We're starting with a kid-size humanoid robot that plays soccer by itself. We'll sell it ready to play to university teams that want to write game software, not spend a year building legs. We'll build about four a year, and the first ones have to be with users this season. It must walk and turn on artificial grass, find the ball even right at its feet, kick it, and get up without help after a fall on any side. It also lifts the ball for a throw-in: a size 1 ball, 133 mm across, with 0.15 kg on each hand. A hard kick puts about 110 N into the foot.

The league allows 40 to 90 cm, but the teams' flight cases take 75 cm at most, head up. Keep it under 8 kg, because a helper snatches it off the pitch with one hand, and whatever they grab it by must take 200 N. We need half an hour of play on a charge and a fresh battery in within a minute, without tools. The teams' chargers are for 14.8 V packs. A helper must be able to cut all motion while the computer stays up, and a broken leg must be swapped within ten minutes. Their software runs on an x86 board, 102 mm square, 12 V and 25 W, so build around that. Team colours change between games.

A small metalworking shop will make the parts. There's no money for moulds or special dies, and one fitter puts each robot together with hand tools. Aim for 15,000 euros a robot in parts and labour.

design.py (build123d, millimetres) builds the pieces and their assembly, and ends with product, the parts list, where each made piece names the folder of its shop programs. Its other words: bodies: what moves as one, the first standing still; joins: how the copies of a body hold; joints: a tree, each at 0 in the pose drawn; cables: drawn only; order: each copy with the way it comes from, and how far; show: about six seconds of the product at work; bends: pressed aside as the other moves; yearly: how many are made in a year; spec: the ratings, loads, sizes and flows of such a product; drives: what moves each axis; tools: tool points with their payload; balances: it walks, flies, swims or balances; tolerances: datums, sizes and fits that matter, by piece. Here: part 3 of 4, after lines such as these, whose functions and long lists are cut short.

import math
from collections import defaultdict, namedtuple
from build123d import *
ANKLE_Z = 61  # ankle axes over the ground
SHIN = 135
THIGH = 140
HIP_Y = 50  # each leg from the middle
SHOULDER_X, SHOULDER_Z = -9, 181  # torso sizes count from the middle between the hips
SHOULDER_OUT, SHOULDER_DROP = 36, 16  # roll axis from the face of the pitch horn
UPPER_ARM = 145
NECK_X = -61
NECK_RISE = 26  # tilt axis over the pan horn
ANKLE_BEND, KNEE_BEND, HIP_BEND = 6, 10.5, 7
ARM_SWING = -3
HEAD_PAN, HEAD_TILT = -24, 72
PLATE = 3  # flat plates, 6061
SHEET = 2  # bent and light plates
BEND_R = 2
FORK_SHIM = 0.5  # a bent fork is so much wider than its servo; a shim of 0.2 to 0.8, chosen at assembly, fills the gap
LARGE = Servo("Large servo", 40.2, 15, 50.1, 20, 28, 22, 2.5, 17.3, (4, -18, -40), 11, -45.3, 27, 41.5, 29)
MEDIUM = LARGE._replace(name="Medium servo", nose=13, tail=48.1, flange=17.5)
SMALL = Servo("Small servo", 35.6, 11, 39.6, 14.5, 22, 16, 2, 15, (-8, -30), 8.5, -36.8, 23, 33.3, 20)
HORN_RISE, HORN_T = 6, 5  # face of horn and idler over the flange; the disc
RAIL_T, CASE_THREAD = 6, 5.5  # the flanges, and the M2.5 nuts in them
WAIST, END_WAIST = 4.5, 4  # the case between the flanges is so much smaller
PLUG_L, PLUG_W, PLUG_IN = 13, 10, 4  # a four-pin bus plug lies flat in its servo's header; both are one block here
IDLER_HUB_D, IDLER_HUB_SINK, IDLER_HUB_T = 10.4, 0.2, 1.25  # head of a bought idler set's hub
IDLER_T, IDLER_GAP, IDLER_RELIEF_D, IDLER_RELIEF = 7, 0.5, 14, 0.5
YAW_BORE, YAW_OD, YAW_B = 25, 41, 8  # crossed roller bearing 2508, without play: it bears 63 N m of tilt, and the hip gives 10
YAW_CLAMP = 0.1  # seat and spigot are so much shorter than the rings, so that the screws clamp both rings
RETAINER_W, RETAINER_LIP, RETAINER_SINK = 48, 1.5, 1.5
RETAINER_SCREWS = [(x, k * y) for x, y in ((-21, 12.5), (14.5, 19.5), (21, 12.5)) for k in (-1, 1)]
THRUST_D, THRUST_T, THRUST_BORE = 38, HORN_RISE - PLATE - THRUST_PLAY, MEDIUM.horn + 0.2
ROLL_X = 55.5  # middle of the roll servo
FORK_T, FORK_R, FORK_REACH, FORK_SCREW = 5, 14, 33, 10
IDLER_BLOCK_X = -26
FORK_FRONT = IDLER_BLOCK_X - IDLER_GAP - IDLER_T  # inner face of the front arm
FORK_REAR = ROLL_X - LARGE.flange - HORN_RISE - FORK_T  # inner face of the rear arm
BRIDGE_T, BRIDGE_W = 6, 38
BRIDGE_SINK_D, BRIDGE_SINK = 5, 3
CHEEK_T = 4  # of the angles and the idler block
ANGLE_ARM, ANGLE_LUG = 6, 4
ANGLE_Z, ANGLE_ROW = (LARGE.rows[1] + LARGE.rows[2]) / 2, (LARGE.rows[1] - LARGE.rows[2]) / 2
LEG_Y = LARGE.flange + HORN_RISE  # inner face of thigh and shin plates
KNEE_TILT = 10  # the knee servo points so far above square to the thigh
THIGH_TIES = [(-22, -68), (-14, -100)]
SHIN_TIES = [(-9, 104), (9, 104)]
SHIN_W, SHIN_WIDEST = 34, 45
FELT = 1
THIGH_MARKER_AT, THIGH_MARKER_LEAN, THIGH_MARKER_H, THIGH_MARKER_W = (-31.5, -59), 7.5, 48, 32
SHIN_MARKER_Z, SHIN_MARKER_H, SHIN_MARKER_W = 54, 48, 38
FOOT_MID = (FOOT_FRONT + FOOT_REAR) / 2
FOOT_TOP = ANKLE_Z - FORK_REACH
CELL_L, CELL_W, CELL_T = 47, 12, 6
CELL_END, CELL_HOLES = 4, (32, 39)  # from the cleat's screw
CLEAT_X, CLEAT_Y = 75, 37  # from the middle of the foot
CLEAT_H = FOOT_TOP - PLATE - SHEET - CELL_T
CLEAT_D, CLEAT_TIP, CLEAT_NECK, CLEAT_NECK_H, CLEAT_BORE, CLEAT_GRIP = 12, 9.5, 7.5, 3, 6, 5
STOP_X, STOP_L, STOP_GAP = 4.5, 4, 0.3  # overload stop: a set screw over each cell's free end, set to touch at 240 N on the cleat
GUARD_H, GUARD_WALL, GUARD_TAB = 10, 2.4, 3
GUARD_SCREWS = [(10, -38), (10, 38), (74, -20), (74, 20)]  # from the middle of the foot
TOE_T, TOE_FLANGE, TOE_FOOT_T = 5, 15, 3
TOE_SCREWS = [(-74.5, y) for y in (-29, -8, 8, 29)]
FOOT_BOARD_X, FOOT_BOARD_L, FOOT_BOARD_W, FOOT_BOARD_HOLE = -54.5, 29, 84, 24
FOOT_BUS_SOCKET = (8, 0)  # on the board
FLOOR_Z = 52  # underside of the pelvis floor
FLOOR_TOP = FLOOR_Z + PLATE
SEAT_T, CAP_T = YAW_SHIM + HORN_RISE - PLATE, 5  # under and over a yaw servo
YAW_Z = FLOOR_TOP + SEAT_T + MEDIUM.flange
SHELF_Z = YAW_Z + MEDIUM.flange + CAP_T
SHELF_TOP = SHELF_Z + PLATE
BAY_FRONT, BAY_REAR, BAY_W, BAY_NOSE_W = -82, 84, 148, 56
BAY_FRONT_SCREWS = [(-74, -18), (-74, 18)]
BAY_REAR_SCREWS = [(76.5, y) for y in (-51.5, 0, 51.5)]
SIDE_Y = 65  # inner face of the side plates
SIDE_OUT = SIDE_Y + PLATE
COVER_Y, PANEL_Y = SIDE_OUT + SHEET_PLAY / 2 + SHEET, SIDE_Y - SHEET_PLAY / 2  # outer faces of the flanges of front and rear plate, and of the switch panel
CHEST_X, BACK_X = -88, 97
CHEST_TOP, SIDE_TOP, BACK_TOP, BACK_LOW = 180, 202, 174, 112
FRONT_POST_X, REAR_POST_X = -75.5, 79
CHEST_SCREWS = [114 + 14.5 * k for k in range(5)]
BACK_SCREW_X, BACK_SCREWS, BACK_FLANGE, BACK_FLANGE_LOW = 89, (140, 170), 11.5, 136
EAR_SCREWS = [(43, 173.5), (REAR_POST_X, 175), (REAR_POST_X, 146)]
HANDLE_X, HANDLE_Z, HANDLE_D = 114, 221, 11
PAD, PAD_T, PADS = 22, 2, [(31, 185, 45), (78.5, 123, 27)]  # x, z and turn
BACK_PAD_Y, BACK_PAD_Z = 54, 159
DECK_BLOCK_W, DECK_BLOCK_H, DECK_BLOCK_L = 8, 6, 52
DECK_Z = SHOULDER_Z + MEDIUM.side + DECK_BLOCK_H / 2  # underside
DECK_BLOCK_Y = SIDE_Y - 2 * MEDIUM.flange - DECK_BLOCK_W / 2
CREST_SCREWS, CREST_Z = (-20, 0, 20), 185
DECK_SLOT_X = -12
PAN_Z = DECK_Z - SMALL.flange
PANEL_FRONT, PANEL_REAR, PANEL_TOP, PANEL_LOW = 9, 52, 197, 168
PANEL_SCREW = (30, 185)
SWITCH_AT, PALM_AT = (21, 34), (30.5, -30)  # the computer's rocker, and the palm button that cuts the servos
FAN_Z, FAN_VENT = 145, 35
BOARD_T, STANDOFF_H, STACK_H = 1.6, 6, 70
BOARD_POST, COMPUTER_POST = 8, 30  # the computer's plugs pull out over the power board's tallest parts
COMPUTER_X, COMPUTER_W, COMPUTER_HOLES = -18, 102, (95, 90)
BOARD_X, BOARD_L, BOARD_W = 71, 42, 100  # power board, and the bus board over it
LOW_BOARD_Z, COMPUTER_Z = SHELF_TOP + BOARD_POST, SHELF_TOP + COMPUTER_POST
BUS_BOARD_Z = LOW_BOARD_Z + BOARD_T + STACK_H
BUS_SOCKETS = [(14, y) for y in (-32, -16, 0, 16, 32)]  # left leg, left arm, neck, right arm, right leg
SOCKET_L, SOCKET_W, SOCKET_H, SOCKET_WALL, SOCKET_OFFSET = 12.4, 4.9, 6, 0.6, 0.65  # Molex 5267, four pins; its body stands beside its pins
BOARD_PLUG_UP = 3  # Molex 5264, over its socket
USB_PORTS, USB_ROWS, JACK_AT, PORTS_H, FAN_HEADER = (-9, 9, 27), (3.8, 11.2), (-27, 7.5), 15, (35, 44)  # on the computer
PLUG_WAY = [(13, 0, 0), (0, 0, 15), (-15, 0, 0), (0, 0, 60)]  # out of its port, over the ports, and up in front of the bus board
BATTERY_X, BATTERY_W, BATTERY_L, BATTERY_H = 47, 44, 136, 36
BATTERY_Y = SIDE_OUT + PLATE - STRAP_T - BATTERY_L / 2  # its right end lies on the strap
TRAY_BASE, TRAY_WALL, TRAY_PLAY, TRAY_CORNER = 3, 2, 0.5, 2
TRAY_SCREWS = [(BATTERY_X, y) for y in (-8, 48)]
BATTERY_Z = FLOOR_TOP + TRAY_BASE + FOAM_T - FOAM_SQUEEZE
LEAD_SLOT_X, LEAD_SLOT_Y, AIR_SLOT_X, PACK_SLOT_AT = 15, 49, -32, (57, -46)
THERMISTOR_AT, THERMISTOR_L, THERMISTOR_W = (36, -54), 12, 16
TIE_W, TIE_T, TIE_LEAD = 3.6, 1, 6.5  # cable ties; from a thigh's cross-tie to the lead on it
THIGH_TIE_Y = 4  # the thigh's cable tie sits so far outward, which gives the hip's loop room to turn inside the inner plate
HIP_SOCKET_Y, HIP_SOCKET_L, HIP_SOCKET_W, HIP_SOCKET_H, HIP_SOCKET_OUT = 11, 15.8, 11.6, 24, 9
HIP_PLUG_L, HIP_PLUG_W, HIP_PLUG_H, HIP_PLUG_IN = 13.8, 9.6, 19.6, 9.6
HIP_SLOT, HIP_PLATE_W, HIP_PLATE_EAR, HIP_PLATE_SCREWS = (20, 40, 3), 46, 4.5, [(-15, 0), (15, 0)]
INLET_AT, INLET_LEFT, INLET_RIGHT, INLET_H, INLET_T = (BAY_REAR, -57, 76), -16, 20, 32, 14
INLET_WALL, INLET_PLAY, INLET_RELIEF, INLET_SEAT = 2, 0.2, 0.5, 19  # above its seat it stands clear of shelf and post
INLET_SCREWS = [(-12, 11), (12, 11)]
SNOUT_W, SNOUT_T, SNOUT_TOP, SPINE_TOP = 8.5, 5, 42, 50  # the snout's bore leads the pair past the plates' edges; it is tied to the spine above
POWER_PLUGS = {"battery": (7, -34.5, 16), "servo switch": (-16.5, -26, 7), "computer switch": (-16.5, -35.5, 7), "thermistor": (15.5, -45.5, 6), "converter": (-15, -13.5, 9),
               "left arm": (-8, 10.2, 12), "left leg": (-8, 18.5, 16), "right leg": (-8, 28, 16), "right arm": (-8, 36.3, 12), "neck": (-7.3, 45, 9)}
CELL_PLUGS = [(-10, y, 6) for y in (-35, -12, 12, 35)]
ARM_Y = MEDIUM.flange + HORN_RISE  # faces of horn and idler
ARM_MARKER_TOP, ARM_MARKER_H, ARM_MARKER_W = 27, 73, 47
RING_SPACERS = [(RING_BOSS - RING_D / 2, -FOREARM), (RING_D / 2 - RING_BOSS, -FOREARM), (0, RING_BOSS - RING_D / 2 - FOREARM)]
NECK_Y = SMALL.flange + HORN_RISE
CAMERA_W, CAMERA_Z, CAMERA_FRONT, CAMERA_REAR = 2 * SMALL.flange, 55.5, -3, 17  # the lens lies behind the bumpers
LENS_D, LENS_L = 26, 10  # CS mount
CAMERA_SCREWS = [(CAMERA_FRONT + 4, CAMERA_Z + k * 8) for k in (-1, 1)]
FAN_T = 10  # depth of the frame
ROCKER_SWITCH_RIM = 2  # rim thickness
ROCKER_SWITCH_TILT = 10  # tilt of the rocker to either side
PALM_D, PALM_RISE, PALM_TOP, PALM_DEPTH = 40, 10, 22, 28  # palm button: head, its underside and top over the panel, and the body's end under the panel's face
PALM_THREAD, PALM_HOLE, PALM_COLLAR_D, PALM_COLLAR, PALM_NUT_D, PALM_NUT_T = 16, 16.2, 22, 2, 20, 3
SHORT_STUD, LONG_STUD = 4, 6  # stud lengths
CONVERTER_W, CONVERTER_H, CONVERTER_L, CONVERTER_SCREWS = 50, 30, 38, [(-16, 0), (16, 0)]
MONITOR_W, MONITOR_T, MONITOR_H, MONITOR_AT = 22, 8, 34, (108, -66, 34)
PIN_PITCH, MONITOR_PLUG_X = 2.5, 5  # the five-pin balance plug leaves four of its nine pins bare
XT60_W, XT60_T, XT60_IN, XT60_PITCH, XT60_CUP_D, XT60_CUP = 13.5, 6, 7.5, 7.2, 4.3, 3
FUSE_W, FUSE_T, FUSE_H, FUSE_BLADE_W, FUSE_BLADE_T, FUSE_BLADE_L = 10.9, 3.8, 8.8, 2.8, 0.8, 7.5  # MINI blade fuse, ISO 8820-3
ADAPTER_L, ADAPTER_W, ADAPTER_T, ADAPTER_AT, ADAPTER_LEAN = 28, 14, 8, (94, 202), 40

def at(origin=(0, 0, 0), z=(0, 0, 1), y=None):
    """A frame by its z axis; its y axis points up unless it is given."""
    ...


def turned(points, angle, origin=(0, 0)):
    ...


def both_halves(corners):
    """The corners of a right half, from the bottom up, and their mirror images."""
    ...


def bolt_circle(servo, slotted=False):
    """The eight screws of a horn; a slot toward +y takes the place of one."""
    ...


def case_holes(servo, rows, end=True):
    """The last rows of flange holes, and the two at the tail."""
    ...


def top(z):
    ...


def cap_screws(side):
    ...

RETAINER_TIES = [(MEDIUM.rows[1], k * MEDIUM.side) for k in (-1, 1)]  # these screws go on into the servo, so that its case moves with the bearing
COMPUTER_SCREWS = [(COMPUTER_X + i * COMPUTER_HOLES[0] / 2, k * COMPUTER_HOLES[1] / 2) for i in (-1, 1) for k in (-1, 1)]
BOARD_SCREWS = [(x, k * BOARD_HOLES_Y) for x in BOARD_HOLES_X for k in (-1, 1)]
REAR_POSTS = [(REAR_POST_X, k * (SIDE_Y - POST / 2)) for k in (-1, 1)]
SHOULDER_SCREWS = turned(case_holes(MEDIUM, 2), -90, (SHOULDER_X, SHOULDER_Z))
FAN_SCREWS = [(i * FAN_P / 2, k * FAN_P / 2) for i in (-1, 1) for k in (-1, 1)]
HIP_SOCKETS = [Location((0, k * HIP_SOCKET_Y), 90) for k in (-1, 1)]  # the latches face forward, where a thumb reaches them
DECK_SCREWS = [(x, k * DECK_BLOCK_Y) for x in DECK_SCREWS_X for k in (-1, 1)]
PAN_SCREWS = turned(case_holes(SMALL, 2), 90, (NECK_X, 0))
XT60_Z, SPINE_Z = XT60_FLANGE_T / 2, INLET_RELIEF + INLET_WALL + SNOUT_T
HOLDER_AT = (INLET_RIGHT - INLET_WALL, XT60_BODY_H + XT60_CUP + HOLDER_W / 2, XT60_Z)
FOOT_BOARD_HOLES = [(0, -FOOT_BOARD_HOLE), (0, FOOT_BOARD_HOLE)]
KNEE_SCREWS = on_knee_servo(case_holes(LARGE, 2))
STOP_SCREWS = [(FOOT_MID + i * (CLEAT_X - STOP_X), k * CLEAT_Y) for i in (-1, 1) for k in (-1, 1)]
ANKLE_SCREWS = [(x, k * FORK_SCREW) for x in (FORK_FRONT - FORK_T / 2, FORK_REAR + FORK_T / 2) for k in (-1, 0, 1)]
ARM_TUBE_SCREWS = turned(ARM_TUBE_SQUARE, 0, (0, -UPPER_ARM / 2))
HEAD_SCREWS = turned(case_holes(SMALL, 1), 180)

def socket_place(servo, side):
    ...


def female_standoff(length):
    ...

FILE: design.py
def make_board_standoff():
    return female_standoff(BOARD_POST)


def make_computer_standoff():
    return female_standoff(COMPUTER_POST)


# ================================================================ Where each link stands
SIDES = {"left": -1, "right": 1}
ANKLE = Pos(0, 0, ANKLE_Z)
SHIN_AT = ANKLE * Rot(0, -ANKLE_BEND, 0)
THIGH_AT = SHIN_AT * Pos(0, 0, SHIN) * Rot(0, KNEE_BEND, 0) * Pos(0, 0, THIGH)
TORSO = THIGH_AT * Rot(0, -HIP_BEND, 0)
NECK = TORSO * Pos(NECK_X, 0, DECK_Z + HORN_RISE) * Rot(0, 0, HEAD_PAN)
HEAD = NECK * Pos(0, -FORK_SHIM / 2, NECK_RISE) * Rot(0, -HEAD_TILT, 0)

link = {"torso": TORSO, "neck": NECK, "head": HEAD}
for hand, s in SIDES.items():
    leg, shoulder = Pos(0, s * HIP_Y, 0), TORSO * Pos(SHOULDER_X, s * (SIDE_Y + HORN_RISE), SHOULDER_Z) * Rot(0, ARM_SWING, 0)
    arm = shoulder * Pos(-FORK_SHIM / 2, s * SHOULDER_OUT, -SHOULDER_DROP)
    link |= {f"{hand} hip fork": leg * TORSO, f"{hand} hip block": leg * TORSO, f"{hand} thigh": leg * THIGH_AT, f"{hand} shin": leg * SHIN_AT,
             f"{hand} ankle block": leg * ANKLE, f"{hand} foot": leg, f"{hand} shoulder": shoulder, f"{hand} upper arm": arm, f"{hand} forearm": arm * Pos(0, 0, -UPPER_ARM)}

# ================================================================ Copies, and the steps that put them in
places, bodies, joins, joints, drives, bends, sockets = defaultdict(list), defaultdict(list, {name: [] for name in link}), [], [], [], [], {}
screw_kinds = {}
SUNK, BUTTON, CAP = "ISO10642", "ISO7380", "ISO4762"
X, Y, Z = Vector(1, 0, 0), Vector(0, 1, 0), Vector(0, 0, 1)


def point(frame, p=(0, 0, 0)):
    return [round(v, 3) for v in (frame * Pos(*p)).position]


def way(frame, v):
    return [round(c, 5) for c in ((frame * Pos(*v)).position - frame.position).normalized()]


def place(piece, body, where):
    places[piece].append(where)
    bodies[body].append(name := f"{piece}-{len(places[piece])}")
    return name


def last(piece):
    return f"{piece}-{len(places[piece])}"


def put(names, frame, come=Z, travel=25):
    return {"put": names, "from": way(frame, come), "travel": travel}


def fit(piece, body, where, come=Z, travel=25):
    """One copy; it comes from the given way of its own frame."""
    return put([place(piece, body, where)], where, come, travel)


def screws(standard, d, length, body, face, points, bright=False, in_plastic=False):
    """Screws through a face, which come in against its z axis. Thread lock would crack a printed piece."""
    head = {SUNK: "countersunk", BUTTON: "button head", CAP: "cap"}[standard]
    piece = f"{'Bright' if bright else 'Black'} {head} screw M{d}x{length}, {'nylon patch' if in_plastic else 'thread lock'}"
    screw_kinds[piece] = standard, d, length, bright
    return put([place(piece, body, face * Pos(*p)) for p in points], face, Z, length + 1)


def aside(name, steps, frame, come, travel):
    """A group that is built aside, and the step that brings it in."""
    return [{"group": name, "steps": steps}, put([f"@{name}"], frame, come, travel)]


def stuck(piece, body, where, onto, come=Z):
    step = fit(piece, body, where, come)
    joins.extend([step["put"][0], other, "glue"] for other in onto)  # pads, heat sinks and the adapter are self-adhesive; markers sit on hook-and-loop tape
    return step


def plug_in(piece, body, where, holder, depth=PLUG_IN):
    step = fit(piece, body, where, Z, depth + 1)
    joins.append([last(piece), holder, "press"])  # its contacts and friction lock hold it, and it pulls out by hand
    return step


def clinch(thread, sheet, face, points):
    """Self-clinching nuts on the inner face of a bent piece."""
    nuts = [place(f"Clinch nut M{thread}", "torso", face * Pos(*p)) for p in points]
    joins.extend([nut, last(sheet), "press"] for nut in nuts)
    return put(nuts, face, Z, 3)


def line_opening(piece, plate, where):
    step = fit(piece, "torso", where, Z, 8)
    joins.append([last(piece), last(plate), "snap"])
    return step


def tie_on(piece, body, where, *onto):
    joins.extend([name, other, "tie"] for name in [place(piece, body, where)] for other in onto)  # a cable tie closes by its ratchet, a strap by its hooks and loops
    return {"put": [last(piece)], "in_place": "threaded"}


def roll_idler(face, fixed, turning):
    """The bearing is pressed into the disc by its outer ring, and both slide onto the axle; face is the disc's outer face."""
    seat = face * top(-IDLER_T)
    disc = fit("Ankle idler disc" if fixed.endswith("ankle block") else "Idler disc", turning, face)
    rings = [place("Idler bearing inner ring", fixed, seat), place("Idler bearing outer ring", turning, seat)]
    joins.append([rings[1], *disc["put"], "press"])
    return aside(f"{fixed} idler", [disc, put(rings, face, -Z, 6)], face, Z, 10)


def servo(joint, size, case_body, where, horn_body, turn=0, forked=True, plugs=(-1, 1)):
    """A servo with its plugs and idler. turn: how far the horn's pattern stands from the case's."""
    horn_face, idler_face = faces(size, where * Rot(0, 0, turn))
    case, horn = place(f"{size.name} case", case_body, where), place(f"{size.name} horn", horn_body, horn_face)
    stall, rpm = SERVO_RATING[size.name]
    drives.append({"joint": joint, "by": [case, horn], "rated": round(stall / 3, 1), "peak": stall, "speed": 6 * rpm, "brake": False})
    steps = [put([case, horn], where)]
    for k in plugs:
        steps.append(plug_in("Black bus plug" if "ankle" in joint else "White bus plug", case_body, where * socket_place(size, k), case))
    sockets[joint] = case_body, size, where
    if forked:
        kind, standard = ("Tilt", SUNK) if size is SMALL else ("Servo", BUTTON)
        steps += [put([place(f"{kind} idler disc", horn_body, idler_face), place(f"{kind} idler hub", case_body, idler_face)], idler_face, Z, 10),
                  screws(standard, 3, 10, case_body, idler_face * top(-IDLER_HUB_SINK), [(0, 0)], True)]
    return steps


def faces(size, where, rise=HORN_RISE):
    """The horn's side and the idler's side of a servo, so far over its flanges."""
    return where * top(size.flange + rise), where * Rot(0, 180, 0) * top(size.flange + rise)


# No servo has a stop: each range is a limit in the controller
def hinge(name, on, moves, frame, axis, low, high, now=0, after=None):
    joints.append({"name": name, "type": "hinge", "on": on, "moves": moves, "at": point(frame), "axis": way(frame, axis), "range": [low - now, high - now]} | ({"after": after} if after else {}))


# Stall N m and free rpm at 14.8 V. The servos are sold with no lasting rating: a third of stall is taken for the changing loads of a ten-minute half, and a fifth is advised
# for unbroken duty. On one leg the hip roll needs 3.6 N m with the torso upright, so a long stand leans it 9 degrees over that leg, which leaves 3.0.
SERVO_RATING = {LARGE.name: (10, 55), MEDIUM.name: (7.3, 78), SMALL.name: (3.1, 67)}

def crossed_block(name, block, horn_side, body, pitch_body, pitch_turn, roll_body):
    """The two servos of a hip or an ankle, with both arms of the fork. In the frame block, the servos' tails point to -z."""
    roll, pitch = block * at((ROLL_X, 0, 0), -X), block * at(z=Y * horn_side)
    rear, front = block * at((FORK_REAR + FORK_T, 0, 0), -X), block * at((FORK_FRONT, 0, 0), -X)
    kind = name.split()[1].title()
    steps = servo(f"{name} roll", LARGE, body, roll, roll_body, forked=False)
    bright, arm = kind == "Hip", f"{kind} fork arm"
    if kind == "Hip":
        steps.append(stuck("Hip heat sink", body, roll * at((0, END_WAIST - LARGE.tail, 0), -Y), [last("Large servo case")]))
    steps += [fit(arm, roll_body, rear), screws(BUTTON, 2.5, 10, roll_body, rear * top(FORK_T), bolt_circle(LARGE))]
    cheeks = [block * at((0, k * LARGE.flange, ANGLE_Z), Y * k, -Z * k) for k in (-1, 1)]
    for k, cheek in zip((-1, 1), cheeks):
        steps += [fit(f"{kind} servo angle", body, cheek, -X), screws(BUTTON, 2.5, 8, body, roll * top(LARGE.flange + ANGLE_LUG), [(-k * LARGE.side, y) for y in LARGE.rows[1:]], bright)]
    steps += aside(f"{name} pitch servo", servo(f"{name} pitch", LARGE, body, pitch, pitch_body, pitch_turn), block, -X, 40)
    steps += [screws(BUTTON, 2.5, 8, body, cheek * top(CHEEK_T), [(LARGE.side, k * ANGLE_ROW) for k in (-1, 1)], bright) for cheek in cheeks]
    steps.append(fit(f"{kind} idler block", body, block * at((IDLER_BLOCK_X, 0, 0), -X)))
    steps += [screws(BUTTON, 2.5, 8, body, block * at((0, k * (LARGE.flange + CHEEK_T), 0), Y * k), [(k * LARGE.side, y) for y in LARGE.rows[:2]], bright) for k in (-1, 1)]
    return steps + roll_idler(front, body, roll_body) + [fit(arm, roll_body, block * at((FORK_FRONT - FORK_T, 0, 0), X), -Z), screws(BUTTON, 2.5, 10, roll_body, front * top(FORK_T), bolt_circle(LARGE), bright)]


def standoffs(piece, body, face, points):
    return put([place(piece, body, face * Pos(*p)) for p in points], face, Z, LONG_STUD + 1)


def board_sockets(body, board, name, points):
    steps = []
    for p in points:
        where = board * Pos(*p, BOARD_T) * Rot(0, 0, 90) * Pos(0, SOCKET_OFFSET)
        steps += [fit("Bus socket", body, where), plug_in("Board plug", body, where * top(SOCKET_H), last("Bus socket"))]
        joins.append([last("Bus socket"), name, "solder"])
    return steps


def foot(hand):
    body = f"{hand} foot"
    frame = link[body]
    sole, upper = frame * top(FOOT_TOP - PLATE), frame * top(FOOT_TOP)
    steps = [fit("Foot plate", body, sole)]
    for i in (-1, 1):
        guard = sole * at((FOOT_MID, 0, 0), -Z, -Y * i)
        steps += [fit("Foot guard", body, guard), screws(BUTTON, 3, 6, body, guard * top(GUARD_TAB), GUARD_SCREWS, in_plastic=True)]
        for k in (-1, 1):
            corner = frame * Pos(FOOT_MID + i * CLEAT_X, k * CLEAT_Y, 0) * Rot(0, 0, 90 + 90 * i)
            steps += [fit("Cell spacer", body, corner * top(CLEAT_H + CELL_T), -Z), fit("Load cell", body, corner * top(CLEAT_H + CELL_T), -Z),
                      screws(SUNK, 3, 10, body, corner * top(FOOT_TOP), [(x, 0) for x in CELL_HOLES]),
                      fit("Cleat", body, corner, -Z), screws(CAP, 3, 10, body, corner * at((0, 0, CLEAT_H - CLEAT_GRIP), -Z), [(0, 0)])]
    steps.append(put([place("Stop screw, thread lock", body, frame * Pos(x, y, CLEAT_H + CELL_T + STOP_GAP + STOP_L)) for x, y in STOP_SCREWS], frame, Z, STOP_L + 2))
    steps += [fit("Toe plate" if hand == "left" else "Kick plate", body, upper), screws(BUTTON, 3, 6, body, upper * top(TOE_FOOT_T), TOE_SCREWS, in_plastic=True)]
    under = upper * Pos(FOOT_BOARD_X, 0, 0)
    board = under * top(STANDOFF_H)
    steps += [standoffs("Short standoff", body, under, FOOT_BOARD_HOLES), fit("Foot board", body, board)]
    return steps + board_sockets(body, board, last("Foot board"), [FOOT_BUS_SOCKET]) + [screws(BUTTON, 3, 6, body, board * top(BOARD_T), FOOT_BOARD_HOLES)]


def leg(hand):
    s = SIDES[hand]
    fork, hip, thigh, shin, ankle, sole = (f"{hand} {name}" for name in ("hip fork", "hip block", "thigh", "shin", "ankle block", "foot"))
    knee, other = link[thigh] * Pos(0, 0, -THIGH), next(name for name in SIDES if name != hand)
    hinge(f"{hand} hip yaw", "torso", fork, link[fork] * top(FLOOR_Z), Z * -s, -45, 45, after={f"{hand} shoulder roll": 40, f"{hand} hip roll": 15})
    hinge(f"{hand} hip roll", fork, hip, link[hip], X * s, -55, 90, after={"left shoulder pitch": 120, "right shoulder pitch": 120, f"{other} hip roll": 80})
    hinge(f"{hand} hip pitch", hip, thigh, link[thigh], Y, -45, 100, HIP_BEND)  # the thigh stops 2 degrees short of the pelvis floor
    hinge(f"{hand} knee", thigh, shin, knee, -Y, 0, 135, KNEE_BEND, {f"{hand} shoulder roll": 40, f"{hand} hip pitch": 85, f"{hand} ankle pitch": 50})
    hinge(f"{hand} ankle pitch", shin, ankle, link[ankle], Y, -70, 70, ANKLE_BEND)
    hinge(f"{hand} ankle roll", ankle, sole, link[ankle], X * s, -40, 40, after={f"{hand} hip pitch": 45})

    steps = foot(hand)
    steps += aside(ankle, crossed_block(f"{hand} ankle", link[ankle] * Rot(180, 0, 0), -s, ankle, shin, -s * ANKLE_BEND, sole), link[sole], Z, 30)
    steps.append(screws(BUTTON, 2.5, 10, sole, link[sole] * at((0, 0, FOOT_TOP - PLATE), -Z, -Y), ANKLE_SCREWS))

    def shin_plate(k):
        face = link[shin] * at((0, k * LEG_Y, 0), Y * k)
        return face * top(PLATE), fit("Shin plate", shin, face)

    outer, step = shin_plate(s)
    steps += [step, screws(SUNK, 2.5, 8, shin, outer, bolt_circle(LARGE))]
    steps += [put([place("Leg tie", shin, link[shin] * at((x, 0, z), Y)) for x, z in SHIN_TIES], link[shin], -Y * s), screws(SUNK, 3, 10, shin, outer, SHIN_TIES)]
    knee_servo = knee * Rot(0, 90 + KNEE_TILT, 0) * at(z=Y * s)
    steps += aside(f"{hand} knee servo", servo(f"{hand} knee", LARGE, thigh, knee_servo, shin, -s * (KNEE_TILT + KNEE_BEND)), knee, -Y * s, 25)
    steps.append(screws(SUNK, 2.5, 8, shin, outer * Pos(0, SHIN), bolt_circle(LARGE)))
    inner, step = shin_plate(-s)
    steps += [step, screws(SUNK, 2.5, 8, shin, inner, bolt_circle(LARGE) + turned(bolt_circle(LARGE), 0, (0, SHIN))), screws(SUNK, 3, 10, shin, inner, SHIN_TIES)]
    steps.append(tie_on("Cable tie", shin, link[shin] * at((SHIN_TIES[0][0], 0, SHIN_TIES[0][1]), Y, -X), f"Leg tie-{len(places['Leg tie']) - 1}"))
    shin_plates = [f"Shin plate-{len(places['Shin plate']) - n}" for n in (0, 1)]

    thigh_plates = []
    for k, cheek in zip((s, -s), faces(LARGE, knee_servo, 0)):
        piece, face = ("Left thigh plate" if k < 0 else "Right thigh plate"), link[thigh] * at((0, k * LEG_Y, 0), Y * k)
        heads = face * top(PLATE)
        steps += [fit("Knee cheek", thigh, cheek), fit(piece, thigh, face), screws(SUNK, 2.5, 14, thigh, heads, [(-k * x, z) for x, z in KNEE_SCREWS])]
        thigh_plates.append(last(piece))
        if k == s:
            steps.append(put([place("Leg tie", thigh, link[thigh] * at((x, 0, z), Y)) for x, z in THIGH_TIES], link[thigh], -Y * s))
            steps += aside(hip, crossed_block(f"{hand} hip", link[hip], s, hip, thigh, s * HIP_BEND, fork), link[hip], -Y * s, 25)
        steps += [screws(SUNK, 3, 10, thigh, heads, [(-k * x, z) for x, z in THIGH_TIES]), screws(SUNK, 2.5, 8, thigh, heads, bolt_circle(LARGE))]
    steps.append(tie_on("Cable tie", thigh, link[thigh] * at((THIGH_TIES[0][0], s * THIGH_TIE_Y, THIGH_TIES[0][1]), Y, X), f"Leg tie-{len(places['Leg tie']) - 1}"))
    marker = link[thigh] * Pos(THIGH_MARKER_AT[0], 0, THIGH_MARKER_AT[1]) * Rot(0, THIGH_MARKER_LEAN, 0) * at((0, 0, -THIGH_MARKER_H), X)
    steps += [stuck("Thigh marker", thigh, marker, thigh_plates, -Z) | {"travel": 40},
              stuck("Shin marker", shin, link[shin] * at((-SHIN_W / 2 - BEND_R - FELT, 0, SHIN_MARKER_Z), X), shin_plates, -Z) | {"travel": 40}]
    bends.append([last("Shin marker"), next(drive["by"][0] for drive in drives if drive["joint"] == f"{hand} ankle roll")])  # with the toes down, the servo pushes the felt out

    ends = [link[fork] * at((x, 0, FORK_REACH + BRIDGE_T / 2), X * k) for x, k in ((FORK_FRONT - FORK_T, -1), (FORK_REAR + FORK_T, 1))]
    steps = aside(f"{hand} leg", steps, link[fork], Y * s, 40) + [screws(BUTTON, 3, 10, fork, end, [(-FORK_SCREW, 0), (FORK_SCREW, 0)], True) for end in ends]
    return steps + [plug_in("Hip plug", "torso", hip_mouth(hand), f"Hip socket-{1 + (s > 0)}", HIP_PLUG_IN)]


def arm(hand):
    s = SIDES[hand]
    shoulder, upper, fore = (f"{hand} {name}" for name in ("shoulder", "upper arm", "forearm"))
    hinge(f"{hand} shoulder pitch", "torso", shoulder, link[shoulder], Y, -150, 150, ARM_SWING)
    hinge(f"{hand} shoulder roll", shoulder, upper, link[upper], X * s, -8, 100, after={f"{hand} shoulder pitch": 90})  # the raised arms close on the ball
    hinge(f"{hand} elbow", upper, fore, link[fore], Y, 0, 150)

    roll, elbow = link[upper] * at(z=-X), link[fore] * at(z=Y * s, y=-Z)
    steps = [fit("Upper arm tube", upper, link[upper] * top(-UPPER_ARM / 2))]
    for name, where, turning in (("shoulder roll", roll, shoulder), ("elbow", elbow, fore)):
        for face in faces(MEDIUM, where, 0):
            steps += [fit("Upper arm plate", upper, face), screws(BUTTON, 2.5, 5, upper, face * top(SHEET), ARM_TUBE_SCREWS)]
        steps += aside(f"{hand} {name} servo", servo(f"{hand} {name}", MEDIUM, upper, where, turning), where, Y, 30)
        steps += [screws(BUTTON, 2.5, 6, upper, face, case_holes(MEDIUM, 1)) for face in faces(MEDIUM, where, SHEET)]
    roll_case = f"Medium servo case-{len(places['Medium servo case']) - 1}"
    for k in (s, -s):
        face = link[fore] * at((0, k * ARM_Y, 0), Y * k)
        steps += [fit("Forearm plate", fore, face), screws(SUNK, 2.5, 8, fore, face * top(PLATE), bolt_circle(MEDIUM, True))]
        if k == s:
            steps.append(put([place("Forearm spacer", fore, link[fore] * at((x, 0, z), Y)) for x, z in RING_SPACERS], link[fore], -Y * s))
        steps.append(screws(SUNK, 2.5, 10, fore, face * top(PLATE), RING_SPACERS))
    marker = place("Arm marker", upper, link[upper] * at((0, s * (MEDIUM.width / 2 + FELT), -ARM_MARKER_TOP), -Y * s))
    joins.append([marker, roll_case, "glue"])  # it sits on hook-and-loop tape, and peels off
    steps.append({"put": [marker], "in_place": "wound"})

    back = link[shoulder] * at(z=Y * s)
    mount = [fit("Thrust ring", shoulder, back * top(-THRUST_T)), fit("Shoulder fork", shoulder, back), screws(BUTTON, 2.5, 8, shoulder, back * top(PLATE), bolt_circle(MEDIUM))]
    ears = [link[upper] * at((x, 0, 0), X * x, Y * s) for x in (-ARM_Y - PLATE, ARM_Y + FORK_SHIM + PLATE)]
    horn_side, idler_side = (screws(BUTTON, 2.5, 8, shoulder, face, bolt_circle(MEDIUM, True), True) for face in ears)
    return mount + aside(f"{hand} arm", steps, link[upper], Y * s, 40) + [horn_side, fit("Shoulder shim", shoulder, link[upper] * at((ARM_Y, 0, 0), X, -Y * s), -Y), idler_side]


def head():
    hinge("neck pan", "torso", "neck", NECK, Z, -120, 120, HEAD_PAN)
    hinge("neck tilt", "neck", "head", HEAD, -Y, -20, 90, HEAD_TILT)
    steps = servo("neck tilt", SMALL, "head", HEAD * at(z=-Y, y=-Z), "neck", -HEAD_TILT, plugs=(-1,))
    front = HEAD * at((CAMERA_FRONT, 0, CAMERA_Z), -X)
    for k in (-1, 1):
        face, outside = HEAD * at((0, k * SMALL.flange + max(k, 0) * SHEET, 0), -Y), HEAD * at((0, k * (SMALL.flange + SHEET), 0), Y * k)
        steps.append(fit("Camera plate", "head", face, Z * -k))
        if k < 0:
            steps.append(put([place("Camera", "head", HEAD), place("Camera lens", "head", front), place("Camera glass", "head", front * top(LENS_L - 3))], HEAD, Y))
        steps += [screws(BUTTON, 2.5, 6, "head", outside, [(-k * x, z) for x, z in CAMERA_SCREWS], in_plastic=True),
                  fit("Left head bumper" if k < 0 else "Right head bumper", "head", outside), screws(BUTTON, 2.5, 8, "head", outside * top(SHEET), HEAD_SCREWS, in_plastic=True)]
    ears = [NECK * at((0, k * (NECK_Y + FORK_SHIM / 2 + SHEET), NECK_RISE), Y * k) for k in (-1, 1)]
    horn_side, idler_side = (screws(SUNK, 2, 6, "neck", ear, bolt_circle(SMALL), True) for ear in ears)
    mount = [fit("Neck fork", "neck", NECK), screws(SUNK, 2, 6, "neck", NECK * top(SHEET), bolt_circle(SMALL), True)]
    return mount + aside("head", steps, NECK, Z, 35) + [horn_side, fit("Neck shim", "neck", ears[1] * top(-SHEET - FORK_SHIM) * Rot(0, 0, 180), -Y), idler_side]


def level(z, up=1):
    """A level face of the torso that looks up or down; x is the torso's."""
    return TORSO * at((0, 0, z), Z * up, Y * up)


def hip_mouth(hand):
    return level(FLOOR_TOP) * HIP_SOCKETS[SIDES[hand] > 0] * at((0, 0, -HIP_SOCKET_OUT), -Z)


INLET = TORSO * at(INLET_AT, X)
INLET_MOUTH, FUSE_MOUTH = INLET * at((0, 0, XT60_Z), -Y), INLET * at(HOLDER_AT, X)
FEED_TIE_Y = (SNOUT_TOP + SPINE_TOP - INLET_WALL) / 2


def inlet():
    """Socket, fuse holder and pair are soldered together, and laid into the housing; the pair gets its plug once it has passed the snout."""
    steps = [fit("Inlet housing", "torso", INLET), fit("Battery socket", "torso", INLET_MOUTH, -Y), fit("Fuse holder", "torso", FUSE_MOUTH, -Y),
             tie_on("Feed tie", "torso", INLET * at((0, FEED_TIE_Y, SPINE_Z), Y), "Inlet housing-1")]
    joins.append(["Fuse holder-1", "Battery socket-1", "solder"])  # straight onto the plus cup, so that no wire of the robot lies ahead of the fuse
    return aside("inlet", steps, INLET, Z, 20) + [screws(BUTTON, 3, 20, "torso", INLET * top(INLET_T), INLET_SCREWS, in_plastic=True)]


def pelvis():
    steps = [fit("Pelvis floor", "torso", level(FLOOR_Z)), line_opening("Floor grommet", "Pelvis floor", level(FLOOR_Z) * Pos(*PACK_SLOT_AT)),
             fit("Hip socket plate", "torso", level(FLOOR_TOP)), screws(BUTTON, 3, 6, "torso", level(FLOOR_TOP + SHEET), HIP_PLATE_SCREWS, True)]
    for hand, s in SIDES.items():
        fork = f"{hand} hip fork"
        under, yaw = link[fork] * top(FLOOR_Z), link[fork] * at((0, 0, YAW_Z), -Z, X)
        steps.append(fit("Hip socket", "torso", hip_mouth(hand), -Z, 15))
        joins.append([last("Hip socket"), "Hip socket plate-1", "snap"])
        rings = [place(f"Yaw bearing {part}", body, under * top(-YAW_B)) for part, body in (("outer ring", "torso"), ("inner ring", fork))]
        steps += aside(f"{hand} yaw bearing", [fit("Yaw retainer", "torso", under * top(-YAW_CLAMP)), put(rings, under, Z, 10)], under, -Z, 15)
        steps += [screws(SUNK, 2.5, 10, "torso", under * top(PLATE), RETAINER_SCREWS), fit("Yaw shim", fork, under), fit("Yaw seat", "torso", faces(MEDIUM, yaw, 0)[0], -Z)]
        cap = link[fork] * at((0, 0, SHELF_Z - CAP_T * (s > 0)), Z * s, X)
        drive = servo(f"{hand} hip yaw", MEDIUM, "torso", yaw, fork, forked=False)
        drive += [fit("Yaw cap", "torso", cap, Z * s), screws(BUTTON, 2.5, 10, "torso", faces(MEDIUM, yaw, CAP_T)[1], case_holes(MEDIUM, 2))]
        steps += aside(f"{hand} yaw servo", drive, under, Z, 15)
        steps += [fit("Yaw hub", fork, under * top(-YAW_CLAMP), -Z),  # the case is made fast once the hub has centred it
                  screws(BUTTON, 2.5, 12, "torso", faces(MEDIUM, yaw, SEAT_T + PLATE)[0], case_holes(MEDIUM, 1)),
                  screws(CAP, 2.5, 20, "torso", under * at((0, 0, RETAINER_SINK - YAW_B - RETAINER_LIP), -Z, -Y), RETAINER_TIES),
                  fit("Hip bridge", fork, link[fork] * top(FORK_REACH), -Z), screws(CAP, 2.5, 22, fork, link[fork] * at((0, 0, FORK_REACH + BRIDGE_SINK), -Z), bolt_circle(MEDIUM))]
    middle = (FLOOR_TOP + SHELF_Z) / 2

    def bay_nuts(piece, points):
        return [clinch(3, piece, face, points) for face in (level(FLOOR_TOP + SHEET), level(SHELF_Z - SHEET, -1))]

    wall = [fit("Bay front wall", "torso", TORSO * at((BAY_FRONT, 0, middle), X, Y)), *bay_nuts("Bay front wall", BAY_FRONT_SCREWS), fit("Converter", "torso", TORSO * at((BAY_FRONT + SHEET, 0, middle), X)),
            screws(SUNK, 3, 6, "torso", TORSO * at((BAY_FRONT, 0, middle), -X), CONVERTER_SCREWS, True)]
    steps += aside("bay front", wall, TORSO, -X, 45)
    wall = [fit("Bay rear wall", "torso", TORSO * at((BAY_REAR, 0, middle), -X, Y)), *bay_nuts("Bay rear wall", BAY_REAR_SCREWS)]
    wall += [clinch(3, "Bay rear wall", INLET * at((0, 0, -SHEET), -Z), INLET_SCREWS), *inlet()]
    steps += aside("bay rear", wall, TORSO, X, 25)
    return steps + [screws(BUTTON, 3, 8, "torso", level(FLOOR_Z, -1), BAY_FRONT_SCREWS + BAY_REAR_SCREWS, True), fit("Battery tray", "torso", level(FLOOR_TOP), Z, 50),
                    screws(SUNK, 3, 6, "torso", level(FLOOR_TOP + TRAY_BASE), TRAY_SCREWS, in_plastic=True),
                    stuck("Battery pad", "torso", level(FLOOR_TOP + TRAY_BASE) * Pos(BATTERY_X, sum(y for _, y in TRAY_SCREWS) / 2), ["Battery tray-1"], Y) | {"travel": BATTERY_L}]


def computer_port(y, z):
    return level(COMPUTER_Z + BOARD_T) * at((COMPUTER_X + COMPUTER_W / 2, y, z), X)


def electrics():
    low, high, computer = level(LOW_BOARD_Z), level(BUS_BOARD_Z), level(COMPUTER_Z) * Pos(COMPUTER_X, 0)
    parts = [place("Computer board", "torso", computer), place("Computer cooler", "torso", computer * top(BOARD_T)), place("Computer ports", "torso", computer * top(BOARD_T))]
    joins.extend([[parts[1], parts[0], "glue"], [parts[2], parts[0], "solder"]])  # the cooler comes on thermal paste and four screws of its own
    steps = [put(parts, computer), screws(BUTTON, 3, 6, "torso", level(COMPUTER_Z + BOARD_T), COMPUTER_SCREWS, True)]
    steps += [fit("Power board", "torso", low * Pos(BOARD_X, 0)), standoffs("Long standoff", "torso", low * top(BOARD_T), BOARD_SCREWS), fit("Bus board", "torso", high * Pos(BOARD_X, 0))]
    return steps + board_sockets("torso", high * Pos(BOARD_X, 0), last("Bus board"), BUS_SOCKETS) + [screws(BUTTON, 3, 6, "torso", high * top(BOARD_T), BOARD_SCREWS, True)]


def side(hand, y):
    """A face along the torso's side, and a function that takes torso points (x, z) into it."""
    s = SIDES[hand]
    return TORSO * at((0, s * y, 0), Y * s), lambda points: [(-s * x, z) for x, z in points]


def chest():
    posts = [fit("Shelf", "torso", level(SHELF_Z))] + [line_opening("Shelf grommet", "Shelf", level(SHELF_Z) * Pos(LEAD_SLOT_X, k * LEAD_SLOT_Y)) for k in (-1, 1)]
    for x, y in REAR_POSTS:
        posts.append(fit("Rear post", "torso", TORSO * at((x, math.copysign(SIDE_Y, y), 0), Y * math.copysign(1, y)), Y))
    for piece, points, length in (("Board standoff", BOARD_SCREWS, 6), ("Computer standoff", COMPUTER_SCREWS, 10)):
        posts += [standoffs(piece, "torso", level(SHELF_TOP), points), screws(SUNK, 3, length, "torso", level(SHELF_Z, -1), points, True)]
    posts += [screws(SUNK, 3, 10, "torso", level(SHELF_Z, -1), REAR_POSTS), stuck("Pack thermistor", "torso", level(SHELF_Z) * Pos(*THERMISTOR_AT), ["Shelf-1"], -Z)]
    steps = aside("shelf", posts, TORSO, Z, 20)
    steps += [screws(BUTTON, 3, 8, "torso", level(SHELF_Z - CAP_T, -1), cap_screws(-1) + cap_screws(1), True) | {"travel": SHELF_TOP - FLOOR_Z + 1},
              screws(BUTTON, 3, 8, "torso", level(SHELF_TOP), BAY_REAR_SCREWS, True)] + electrics()

    for hand, s in SIDES.items():
        (inside, on), outside = side(hand, SIDE_Y), side(hand, SIDE_OUT)[0]
        where = TORSO * at((SHOULDER_X, s * (SIDE_Y - MEDIUM.flange), SHOULDER_Z), Y * s, X)
        wall = [fit(f"{hand.title()} side plate", "torso", inside)]
        wall += aside(f"{hand} shoulder servo", servo(f"{hand} shoulder pitch", MEDIUM, "torso", where, f"{hand} shoulder", s * ARM_SWING, forked=False), where, -Z, 15)
        wall += [screws(SUNK, 2.5, 8, "torso", outside, on(SHOULDER_SCREWS)),
                 fit("Deck block", "torso", TORSO * Pos(SHOULDER_X + MEDIUM.rows[1], s * DECK_BLOCK_Y, DECK_Z - DECK_BLOCK_H / 2), -Y * s),
                 screws(BUTTON, 2.5, 12, "torso", TORSO * at((0, s * (DECK_BLOCK_Y - DECK_BLOCK_W / 2), SHOULDER_Z + MEDIUM.side), -Y * s), [(s * (SHOULDER_X + y), 0) for y in MEDIUM.rows])]
        steps += aside(f"{hand} wall", wall, TORSO, Y * s, 50)
        steps += [fit(f"{hand.title()} handle ear", "torso", outside), screws(SUNK, 2.5, 10, "torso", outside * top(PLATE), on(EAR_SCREWS[1:]))]

    way_out = [point(Rot(*TORSO.orientation), move) for move in PLUG_WAY]
    for piece, spot in [("USB plug", (y, USB_ROWS[1])) for y in USB_PORTS] + [("Barrel plug", JACK_AT)]:  # only the switch panel comes off to reach them
        steps.append({"put": plug_in(piece, "torso", computer_port(*spot), "Computer ports-1")["put"], "path": way_out})
    panel = [fit("Switch panel", "torso", level(PANEL_TOP, -1))]
    panel += [clinch(2.5, "Switch panel", TORSO * at((0, s * (PANEL_Y - SHEET), 0), -Y * s), [(s * x, z) for x, z in (PANEL_SCREW, EAR_SCREWS[0])]) for s in SIDES.values()]
    where = level(PANEL_TOP) * Pos(*SWITCH_AT) * Rot(0, 0, 90)
    pivot = where * top(ROCKER_SWITCH_RIM / 2)
    switch = [place("Rocker switch housing", "torso", where), place("Rocker switch rocker", "computer switch", pivot * Rot(0, 2 * ROCKER_SWITCH_TILT, 0) * top(-ROCKER_SWITCH_RIM / 2))]
    hinge("computer switch", "torso", "computer switch", pivot, Y, -2 * ROCKER_SWITCH_TILT, 0)
    joints[-1]["holds_by"] = switch
    panel.append(put(switch, where))
    joins.append([last("Rocker switch housing"), last("Switch panel"), "snap"])
    palm = level(PANEL_TOP) * Pos(*PALM_AT)
    panel += [put([place("Palm button housing", "torso", palm), place("Palm button head", "torso", palm)], palm, Z, PALM_DEPTH + 2),
              fit("Palm button nut", "torso", palm * top(-SHEET - PALM_NUT_T), -Z, PALM_DEPTH)]
    joins.append([last("Palm button nut"), last("Palm button housing"), "press"])  # the nut is turned on by hand, and holds the panel against the collar
    steps += aside("switch panel", panel, TORSO, Z, 40)
    steps += [fit("Handle bar", "torso", TORSO * at((HANDLE_X, 0, HANDLE_Z), Y), Y), fit("Front plate", "torso", TORSO * at((CHEST_X, 0, 0), X), -Z),
              screws(BUTTON, 3, 10, "torso", level(SHELF_TOP + SHEET), BAY_FRONT_SCREWS, True)]
    back, fan = TORSO * at((BACK_X, 0, 0), -X), TORSO * at((BACK_X + FAN_T, 0, FAN_Z), -X)
    cover = [fit("Rear plate", "torso", back), clinch(3, "Rear plate", back * Pos(0, FAN_Z, SHEET), FAN_SCREWS),
             put([place(f"Fan {part}", body, fan) for part, body in (("frame", "torso"), ("rotor", "fan"), ("leads", "torso"))], fan, -Z), screws(BUTTON, 3, 14, "torso", fan * Rot(0, 180, 0), FAN_SCREWS)]
    joints.append({"name": "fan", "type": "hinge", "on": "torso", "moves": "fan", "at": point(fan), "axis": way(fan, Z)})  # its own motor turns it
    cover += [stuck("Side pad", "torso", TORSO * at((BACK_X, s * BACK_PAD_Y, BACK_PAD_Z), X), ["Rear plate-1"]) for s in SIDES.values()]
    steps += aside("rear cover", cover, TORSO, X, 25)
    for hand, s in SIDES.items():
        (outside, on), flange, ear = side(hand, SIDE_OUT), side(hand, COVER_Y)[0], side(hand, SIDE_OUT + PLATE)[0]
        steps += [screws(SUNK, 2.5, 8, "torso", outside, on([PANEL_SCREW])), screws(SUNK, 2.5, 10, "torso", ear, on(EAR_SCREWS[:1])), screws(BUTTON, 4, 10, "torso", ear, on([(HANDLE_X, HANDLE_Z)]), True),
                  fit("Front post", "torso", TORSO * at((FRONT_POST_X, s * SIDE_Y, 0), Y * s), Y, 80), screws(BUTTON, 3, 14, "torso", flange, on([(FRONT_POST_X, z) for z in CHEST_SCREWS]), True),
                  screws(BUTTON, 2.5, 5, "torso", flange, on([(BACK_SCREW_X, z) for z in BACK_SCREWS]))]
        steps += [stuck("Side pad", "torso", outside * Location(on([(x, z)])[0], -s * turn), [f"{hand.title()} side plate-1"]) for x, z, turn in PADS]

    pan = TORSO * at((NECK_X, 0, PAN_Z), Z, -X)
    deck = [fit("Neck deck", "torso", level(DECK_Z + SHEET, -1)), clinch(3, "Neck deck", TORSO * at((CHEST_X + 2 * SHEET, 0, 0), X), [(y, CREST_Z) for y in CREST_SCREWS]),
            line_opening("Deck grommet", "Neck deck", level(DECK_Z) * Pos(DECK_SLOT_X, 0))]
    deck += aside("pan servo", servo("neck pan", SMALL, "torso", pan, "neck", HEAD_PAN, forked=False), TORSO, -Z, 30)
    deck.append(screws(BUTTON, 2.5, 6, "torso", level(DECK_Z + SHEET), PAN_SCREWS, True))
    steps += aside("deck", deck, TORSO, Z, 40)
    front = TORSO * at((CHEST_X, 0, 0), -X)
    return steps + [screws(BUTTON, 2.5, 8, "torso", level(DECK_Z + SHEET), DECK_SCREWS, True), screws(BUTTON, 3, 6, "torso", front, [(y, CREST_Z) for y in CREST_SCREWS], True),
                    stuck("Chest marker", "torso", front * Pos(0, (CHEST_TOP + SHELF_TOP + SHEET + BEND_R) / 2), ["Front plate-1"])]


def supply():
    steps = [fit("Battery", "torso", level(BATTERY_Z) * Pos(BATTERY_X, BATTERY_Y), Y, BATTERY_L + 10),
             tie_on("Battery strap", "torso", TORSO * at((BATTERY_X, SIDE_OUT, 0), X), "Pelvis floor-1", "Shelf-1"),
             plug_in("Main fuse", "torso", FUSE_MOUTH, "Fuse holder-1", FUSE_BLADE_L + INLET_WALL), plug_in("Battery plug", "torso", INLET_MOUTH, "Battery socket-1", XT60_IN)]
    adapter = TORSO * Pos(ADAPTER_AT[0], SIDE_OUT, ADAPTER_AT[1]) * Rot(0, -ADAPTER_LEAN, 0) * at(z=-Y)
    steps.append(stuck("Wireless adapter", "torso", adapter, ["Right handle ear-1"], Y))
    monitor = TORSO * Pos(*MONITOR_AT) * Rot(0, 0, 15)
    return steps + [put([place(piece, "torso", monitor) for piece in ("Battery monitor", "Monitor display", "Monitor plug")], TORSO, X)]


order = pelvis() + chest() + head() + leg("left") + leg("right") + supply() + arm("left") + arm("right")


# ================================================================ Leads
def port(body, p, out, frame=None):
    """Where a lead ends, and the way in which it leaves."""
    frame = frame or link[body]
    return body, Vector(point(frame, p)), Vector(way(frame, out))


def servo_port(joint, toward, flat=False, aside=(0, 0, 0)):
    """The plug on that side of a servo. A flat lead runs along the case toward its tail. toward and aside count in the link's frame."""
    body, size, where = sockets[joint]
    k = math.copysign(1, Vector(way(where, X)).dot(Vector(way(link[body], toward))))
    where = link[body] * Pos(*aside) * link[body].inverse() * where
    if flat:
        return port(body, (k * (size.width / 2 - 2), -size.socket - PLUG_L / 2, 0), -Y, where)
    return port(body, (k * size.width / 2, -size.socket, 0), X * k, where)


def board_port(body, board, plug):
    return port(body, (plug[0], plug[1], BOARD_T + plug[2]), Z, board)


def power_port(name):
    return board_port("torso", POWER_BOARD, POWER_PLUGS[name])

def lead(d, start, runs, end, finish="black rubber", frame=None):
    """runs: for each link that the lead passes, its name and points in its frame."""
    stations = [start[:2], *((body, Vector(point(frame or link[body], p))) for body, *points in runs for p in points), end[:2]]
    spots = [p for _, p in stations]
    ways = [start[2], *(((b - a) * (c - b).length ** 2 + (c - b) * (b - a).length ** 2).normalized() for a, b, c in zip(spots, spots[1:], spots[2:])), -end[2]]
    return {"d": d, "finish": finish, "through": [[body, [round(v, 2) for v in p], [round(v, 3) for v in w]] for (body, p), w in zip(stations, ways)]}


def onward(end):
    """The other side of a place where cores leave their sleeve."""
    return end[0], end[1], -end[2]


LEG_CORE, ARM_CORE, CORE = 2.2, 1.7, 1.5  # over the insulation of 16, 20 and 22 AWG
LEG_LEAD, BUS_LEAD = 5, 4  # a leg's or an arm's power pair, with the data pair in its gaps, in a braid of 0.3
LINK_LEAD, CELL_LEAD, USB_LEAD, POWER_LEAD, PAIR_LEAD = 3.5, 3, 4.5, 7, 3
POWER_BOARD, BUS_BOARD = (level(z) * Pos(BOARD_X, 0) for z in (LOW_BOARD_Z, BUS_BOARD_Z))
bus_ports = [board_port("torso", BUS_BOARD, (x - SOCKET_OFFSET, y, SOCKET_H + BOARD_PLUG_UP)) for x, y in BUS_SOCKETS]


def bypass(joint, d):
    """A limb's power pair lies flat in the waist round a servo's tail, from the tap for one plug to the tap for the other."""
    body, size, where = sockets[joint]
    x, tail, z, r = size.width / 2 - 1.5, 1.5 - size.tail, size.flange - RAIL_T - d, 3.75 * d
    start, end = (port(body, (k * x, -size.socket, PLUG_W / 2), (0, -1, 1), where) for k in (-1, 1))
    bend = [(px, py, z) for turn in (0, -30, -60, -90) for px, py in turned([(r, 0)], turn, (x - r, tail + r))]
    return lead(d, start, [(body, *reversed(both_halves(bend)))], end, frame=where)


def leg_leads(hand):
    s = SIDES[hand]
    hip, thigh, shin, ankle, sole = (f"{hand} {name}" for name in ("hip block", "thigh", "shin", "ankle block", "foot"))
    board = link[sole] * Pos(FOOT_BOARD_X, 0, FOOT_TOP + STANDOFF_H)
    sleeve = Vector(-8, s * 73.5, 62)
    on_thigh = [(THIGH_TIES[0][0] + TIE_LEAD, s * (THIGH_TIE_Y + y), THIGH_TIES[0][1]) for y in (-2, 0, 2)]
    on_shin = [(SHIN_TIES[0][0] - TIE_LEAD, y, SHIN_TIES[0][1]) for y in (-2, 0, 2)]
    across = {"left": [(63, 18, 137), (65, 5, 153), (63, -23, 158), (40, -49, 146)], "right": [(64, 27, 137), (58, 34, 154), (43, 46, 156)]}[hand]
    slack = {"left": [(-50, 6, -149), (-59, 10, -139), (-66, 0, -124), (-67, -17, -124), (-63, -29, -141), (-52, -26, -160)],
             "right": [(-57, -3, -147), (-67, -15, -139), (-68, -46, -146), (-55, -50, -165), (-50, -47, -169)]}[hand]

    def socket(x, y):
        return port("torso", (x, s * (HIP_SOCKET_Y + y), FLOOR_TOP - HIP_SOCKET_OUT + HIP_SOCKET_H), Z)

    leads = [
        lead(LEG_LEAD, power_port(f"{hand} leg"), [("torso", *across, (26, s * 56, 126), (16, s * 54, 100), (18, s * 41, 88), (17, s * 21, 86), (6, s * 8, 77))], socket(2, -4)),
        lead(PAIR_LEAD, socket(-3, 0), [("torso", (-7, s * 11, 78), (-16, s * 14, 81), (-26, s * 22, 75))], servo_port(f"{hand} hip yaw", -Y * s, aside=-Z * 2.5)),
        lead(PAIR_LEAD, bus_ports[2 + 2 * s], [("torso", (81, s * 38, 207), (68, s * 49, 209), (58, s * 56, 191), (48, s * 61, 160), (28, s * 62, 133), (14, s * 60, 109), (16, s * 58, 95),
                                                (16, s * 45, 79), (14, s * 31, 80), (0, s * 23, 86), (-22, s * 19, 82))], servo_port(f"{hand} hip yaw", -Y * s, aside=Z * 2.5)),
        *(lead(CORE, port("torso", (PIN_PITCH * (n - 1.5) - MEDIUM.socket, s * (HIP_Y + MEDIUM.width / 2 - 1), YAW_Z - PLUG_W / 2), (0, s, -2)), [],
               port("torso", sleeve + Vector(0, s * y, z) * CORE / 2, -X), "#d8ac28 plastic") for n, (y, z) in enumerate(((1, -1), (-1, -1), (1, 1), (-1, 1)))),
        lead(BUS_LEAD, port("torso", sleeve, X), [("torso", (12, s * 71, 65), (19, s * 48, 73), (20, s * 40, 76), (16, s * 28, 83), (8, s * 19, 81))], socket(3, 4)),  # the yaw servo's tap, and the data pair
        lead(LEG_LEAD, port("torso", (0, 0, HIP_PLUG_H - HIP_PLUG_IN), Z, hip_mouth(hand)), [("torso", (11, s * 9, 17), (26, s * 7, 0), (25, s * 8, -31)),
             (hip, (40, -s * 43, -61), (61, -s * 44, -60), (70, -s * 40, -42), (61, -s * 28, -29))], servo_port(f"{hand} hip roll", -Y * s)),
        lead(LEG_LEAD, servo_port(f"{hand} hip roll", Y * s, True), [(hip, (54, s * 19, -46), (47, s * 16, -56), (35, s * 7, -59), (25, s * 2, -55), (20, 0, -48))], servo_port(f"{hand} hip pitch", X, True)),
        lead(LEG_LEAD, servo_port(f"{hand} hip pitch", -X),
             [(hip, (-41, s * 10, -34), (-46, s * 14, -39), (-58, s * 13, -52), (-66, s * 1, -59), (-68, -s * 20, -52), (-59, -s * 28, -43)),
              (thigh, (-40, -s * 28, -44), (-26, -s * 22, -47), (-18, -s * 17, -56), *on_thigh, (-15, s * 17, -73), (-19, s * 23, -86), (-23, s * 19, -97), (-26, s * 5, -108))],
             servo_port(f"{hand} knee", Z)),
        lead(LEG_LEAD, servo_port(f"{hand} knee", -Z, True), [(thigh, *slack),
                                                               (shin, (-29, -26, 110), *on_shin, (-13, 16, 97), (3, 23, 89), (23, 17, 98), (27, 8, 106), (30, -14, 103), (29, -20, 85)),  # under the ties, clear of the servo's nose
                                                               (ankle, (22, -5, 71), (32, 14, 71), (48, 20, 67), (58, 19, 48))],
             servo_port(f"{hand} ankle roll", Y, True)),
        lead(LEG_LEAD, servo_port(f"{hand} ankle roll", -Y, True), [(ankle, (54, -19, 46), (47, -15, 57), (35, -6, 60), (24, -2, 55), (19, 0, 46))], servo_port(f"{hand} ankle pitch", X, True)),
        *(bypass(f"{hand} {joint}", LEG_CORE) for joint in ("hip roll", "hip pitch", "knee", "ankle roll", "ankle pitch")),
        lead(BUS_LEAD, servo_port(f"{hand} ankle pitch", -X, True), [(ankle, (-21, s * 1, 39), (-32, s * 5, 43), (-47, s * 10, 31), (-49, s * 8, 14)), (sole, (-47, s * 2, 60))],
             board_port(sole, board, (FOOT_BUS_SOCKET[0] - SOCKET_OFFSET, FOOT_BUS_SOCKET[1], SOCKET_H + BOARD_PLUG_UP)))]
    root, z = CLEAT_X + CELL_END - CELL_L, CLEAT_H + CELL_T / 2
    for k, front, rear in ((-1, CELL_PLUGS[1], CELL_PLUGS[0]), (1, CELL_PLUGS[2], CELL_PLUGS[3])):
        leads += [lead(CELL_LEAD, port(sole, (FOOT_MID - root, k * CLEAT_Y, z), X), [(sole, (-31, k * 35, 17), (-19, k * 20, 17), (-17, k * 16, 30), (-23, k * 22, 42), (-38, k * 28, 54), (-54, k * 24, 69), (-65, k * 13, 63))],
                       board_port(sole, board, front)),
                  lead(BUS_LEAD, port(sole, (FOOT_MID + root, k * CLEAT_Y, z), -X), [(sole, (18, k * 29, 20), (19, k * 15, 19), (36, k * 6, 16), (54, k * 8, 27), (73, k * 11, 34), (81, k * 27, 39), (73, k * 39, 42),
                                                                                     (52, k * 41, 45), (28, k * 39, 44), (-21, k * 38, 35), (-34, k * 43, 46), (-47, k * 43, 54), (-60, k * 38, 51))], board_port(sole, board, rear))]
    return leads


def arm_leads(hand):
    s = SIDES[hand]
    upper = f"{hand} upper arm"
    across = {"left": [(67, 3, 141), (68, -17, 148), (47, -31, 148), (19, -44, 147)], "right": [(61, 37, 135), (47, 40, 147), (24, 42, 153)]}[hand]
    sleeve = servo_port(f"{hand} shoulder pitch", Z, aside=Z * 12)
    return [lead(BUS_LEAD, power_port(f"{hand} arm"), [("torso", *across, (-4, s * 44, 144), (-28, s * 45, 146))], servo_port(f"{hand} shoulder pitch", -Z, aside=-Y * s * 2.5)),
            lead(PAIR_LEAD, bus_ports[2 + s], [("torso", (80, s * 19, 208), (68, s * 28, 210), (58, s * 40, 196), (46, s * 50, 186), (26, s * 53, 168), (0, s * 51, 150), (-27, s * 50, 147))],
                 servo_port(f"{hand} shoulder pitch", -Z, aside=Y * s * 2.5)),
            lead(POWER_LEAD, servo_port(f"{hand} shoulder pitch", Z), [], onward(sleeve)),  # heat-shrink over the taps
            lead(BUS_LEAD, sleeve, [("torso", (-38, s * 54, 225), (-38, s * 72, 226)), (f"{hand} shoulder", (-27, s * 17, 27), (-16, s * 42, 9)), (upper, (-9, s * 26, 4), (-3, s * 27, -14))],
                 port(upper, (0, s * MEDIUM.width / 2, PLUG_L / 2 - MEDIUM.socket - 1.5), (0, s, 1))),
            lead(BUS_LEAD, servo_port(f"{hand} shoulder roll", -Y * s, True), [(upper, (0, -s * 17, -47), (0, -s * 11, -59), (-9, 0, -87), (-17, 0, -98))], servo_port(f"{hand} elbow", -X, True)),
            *(bypass(f"{hand} {joint}", ARM_CORE) for joint in ("shoulder pitch", "shoulder roll", "elbow"))]
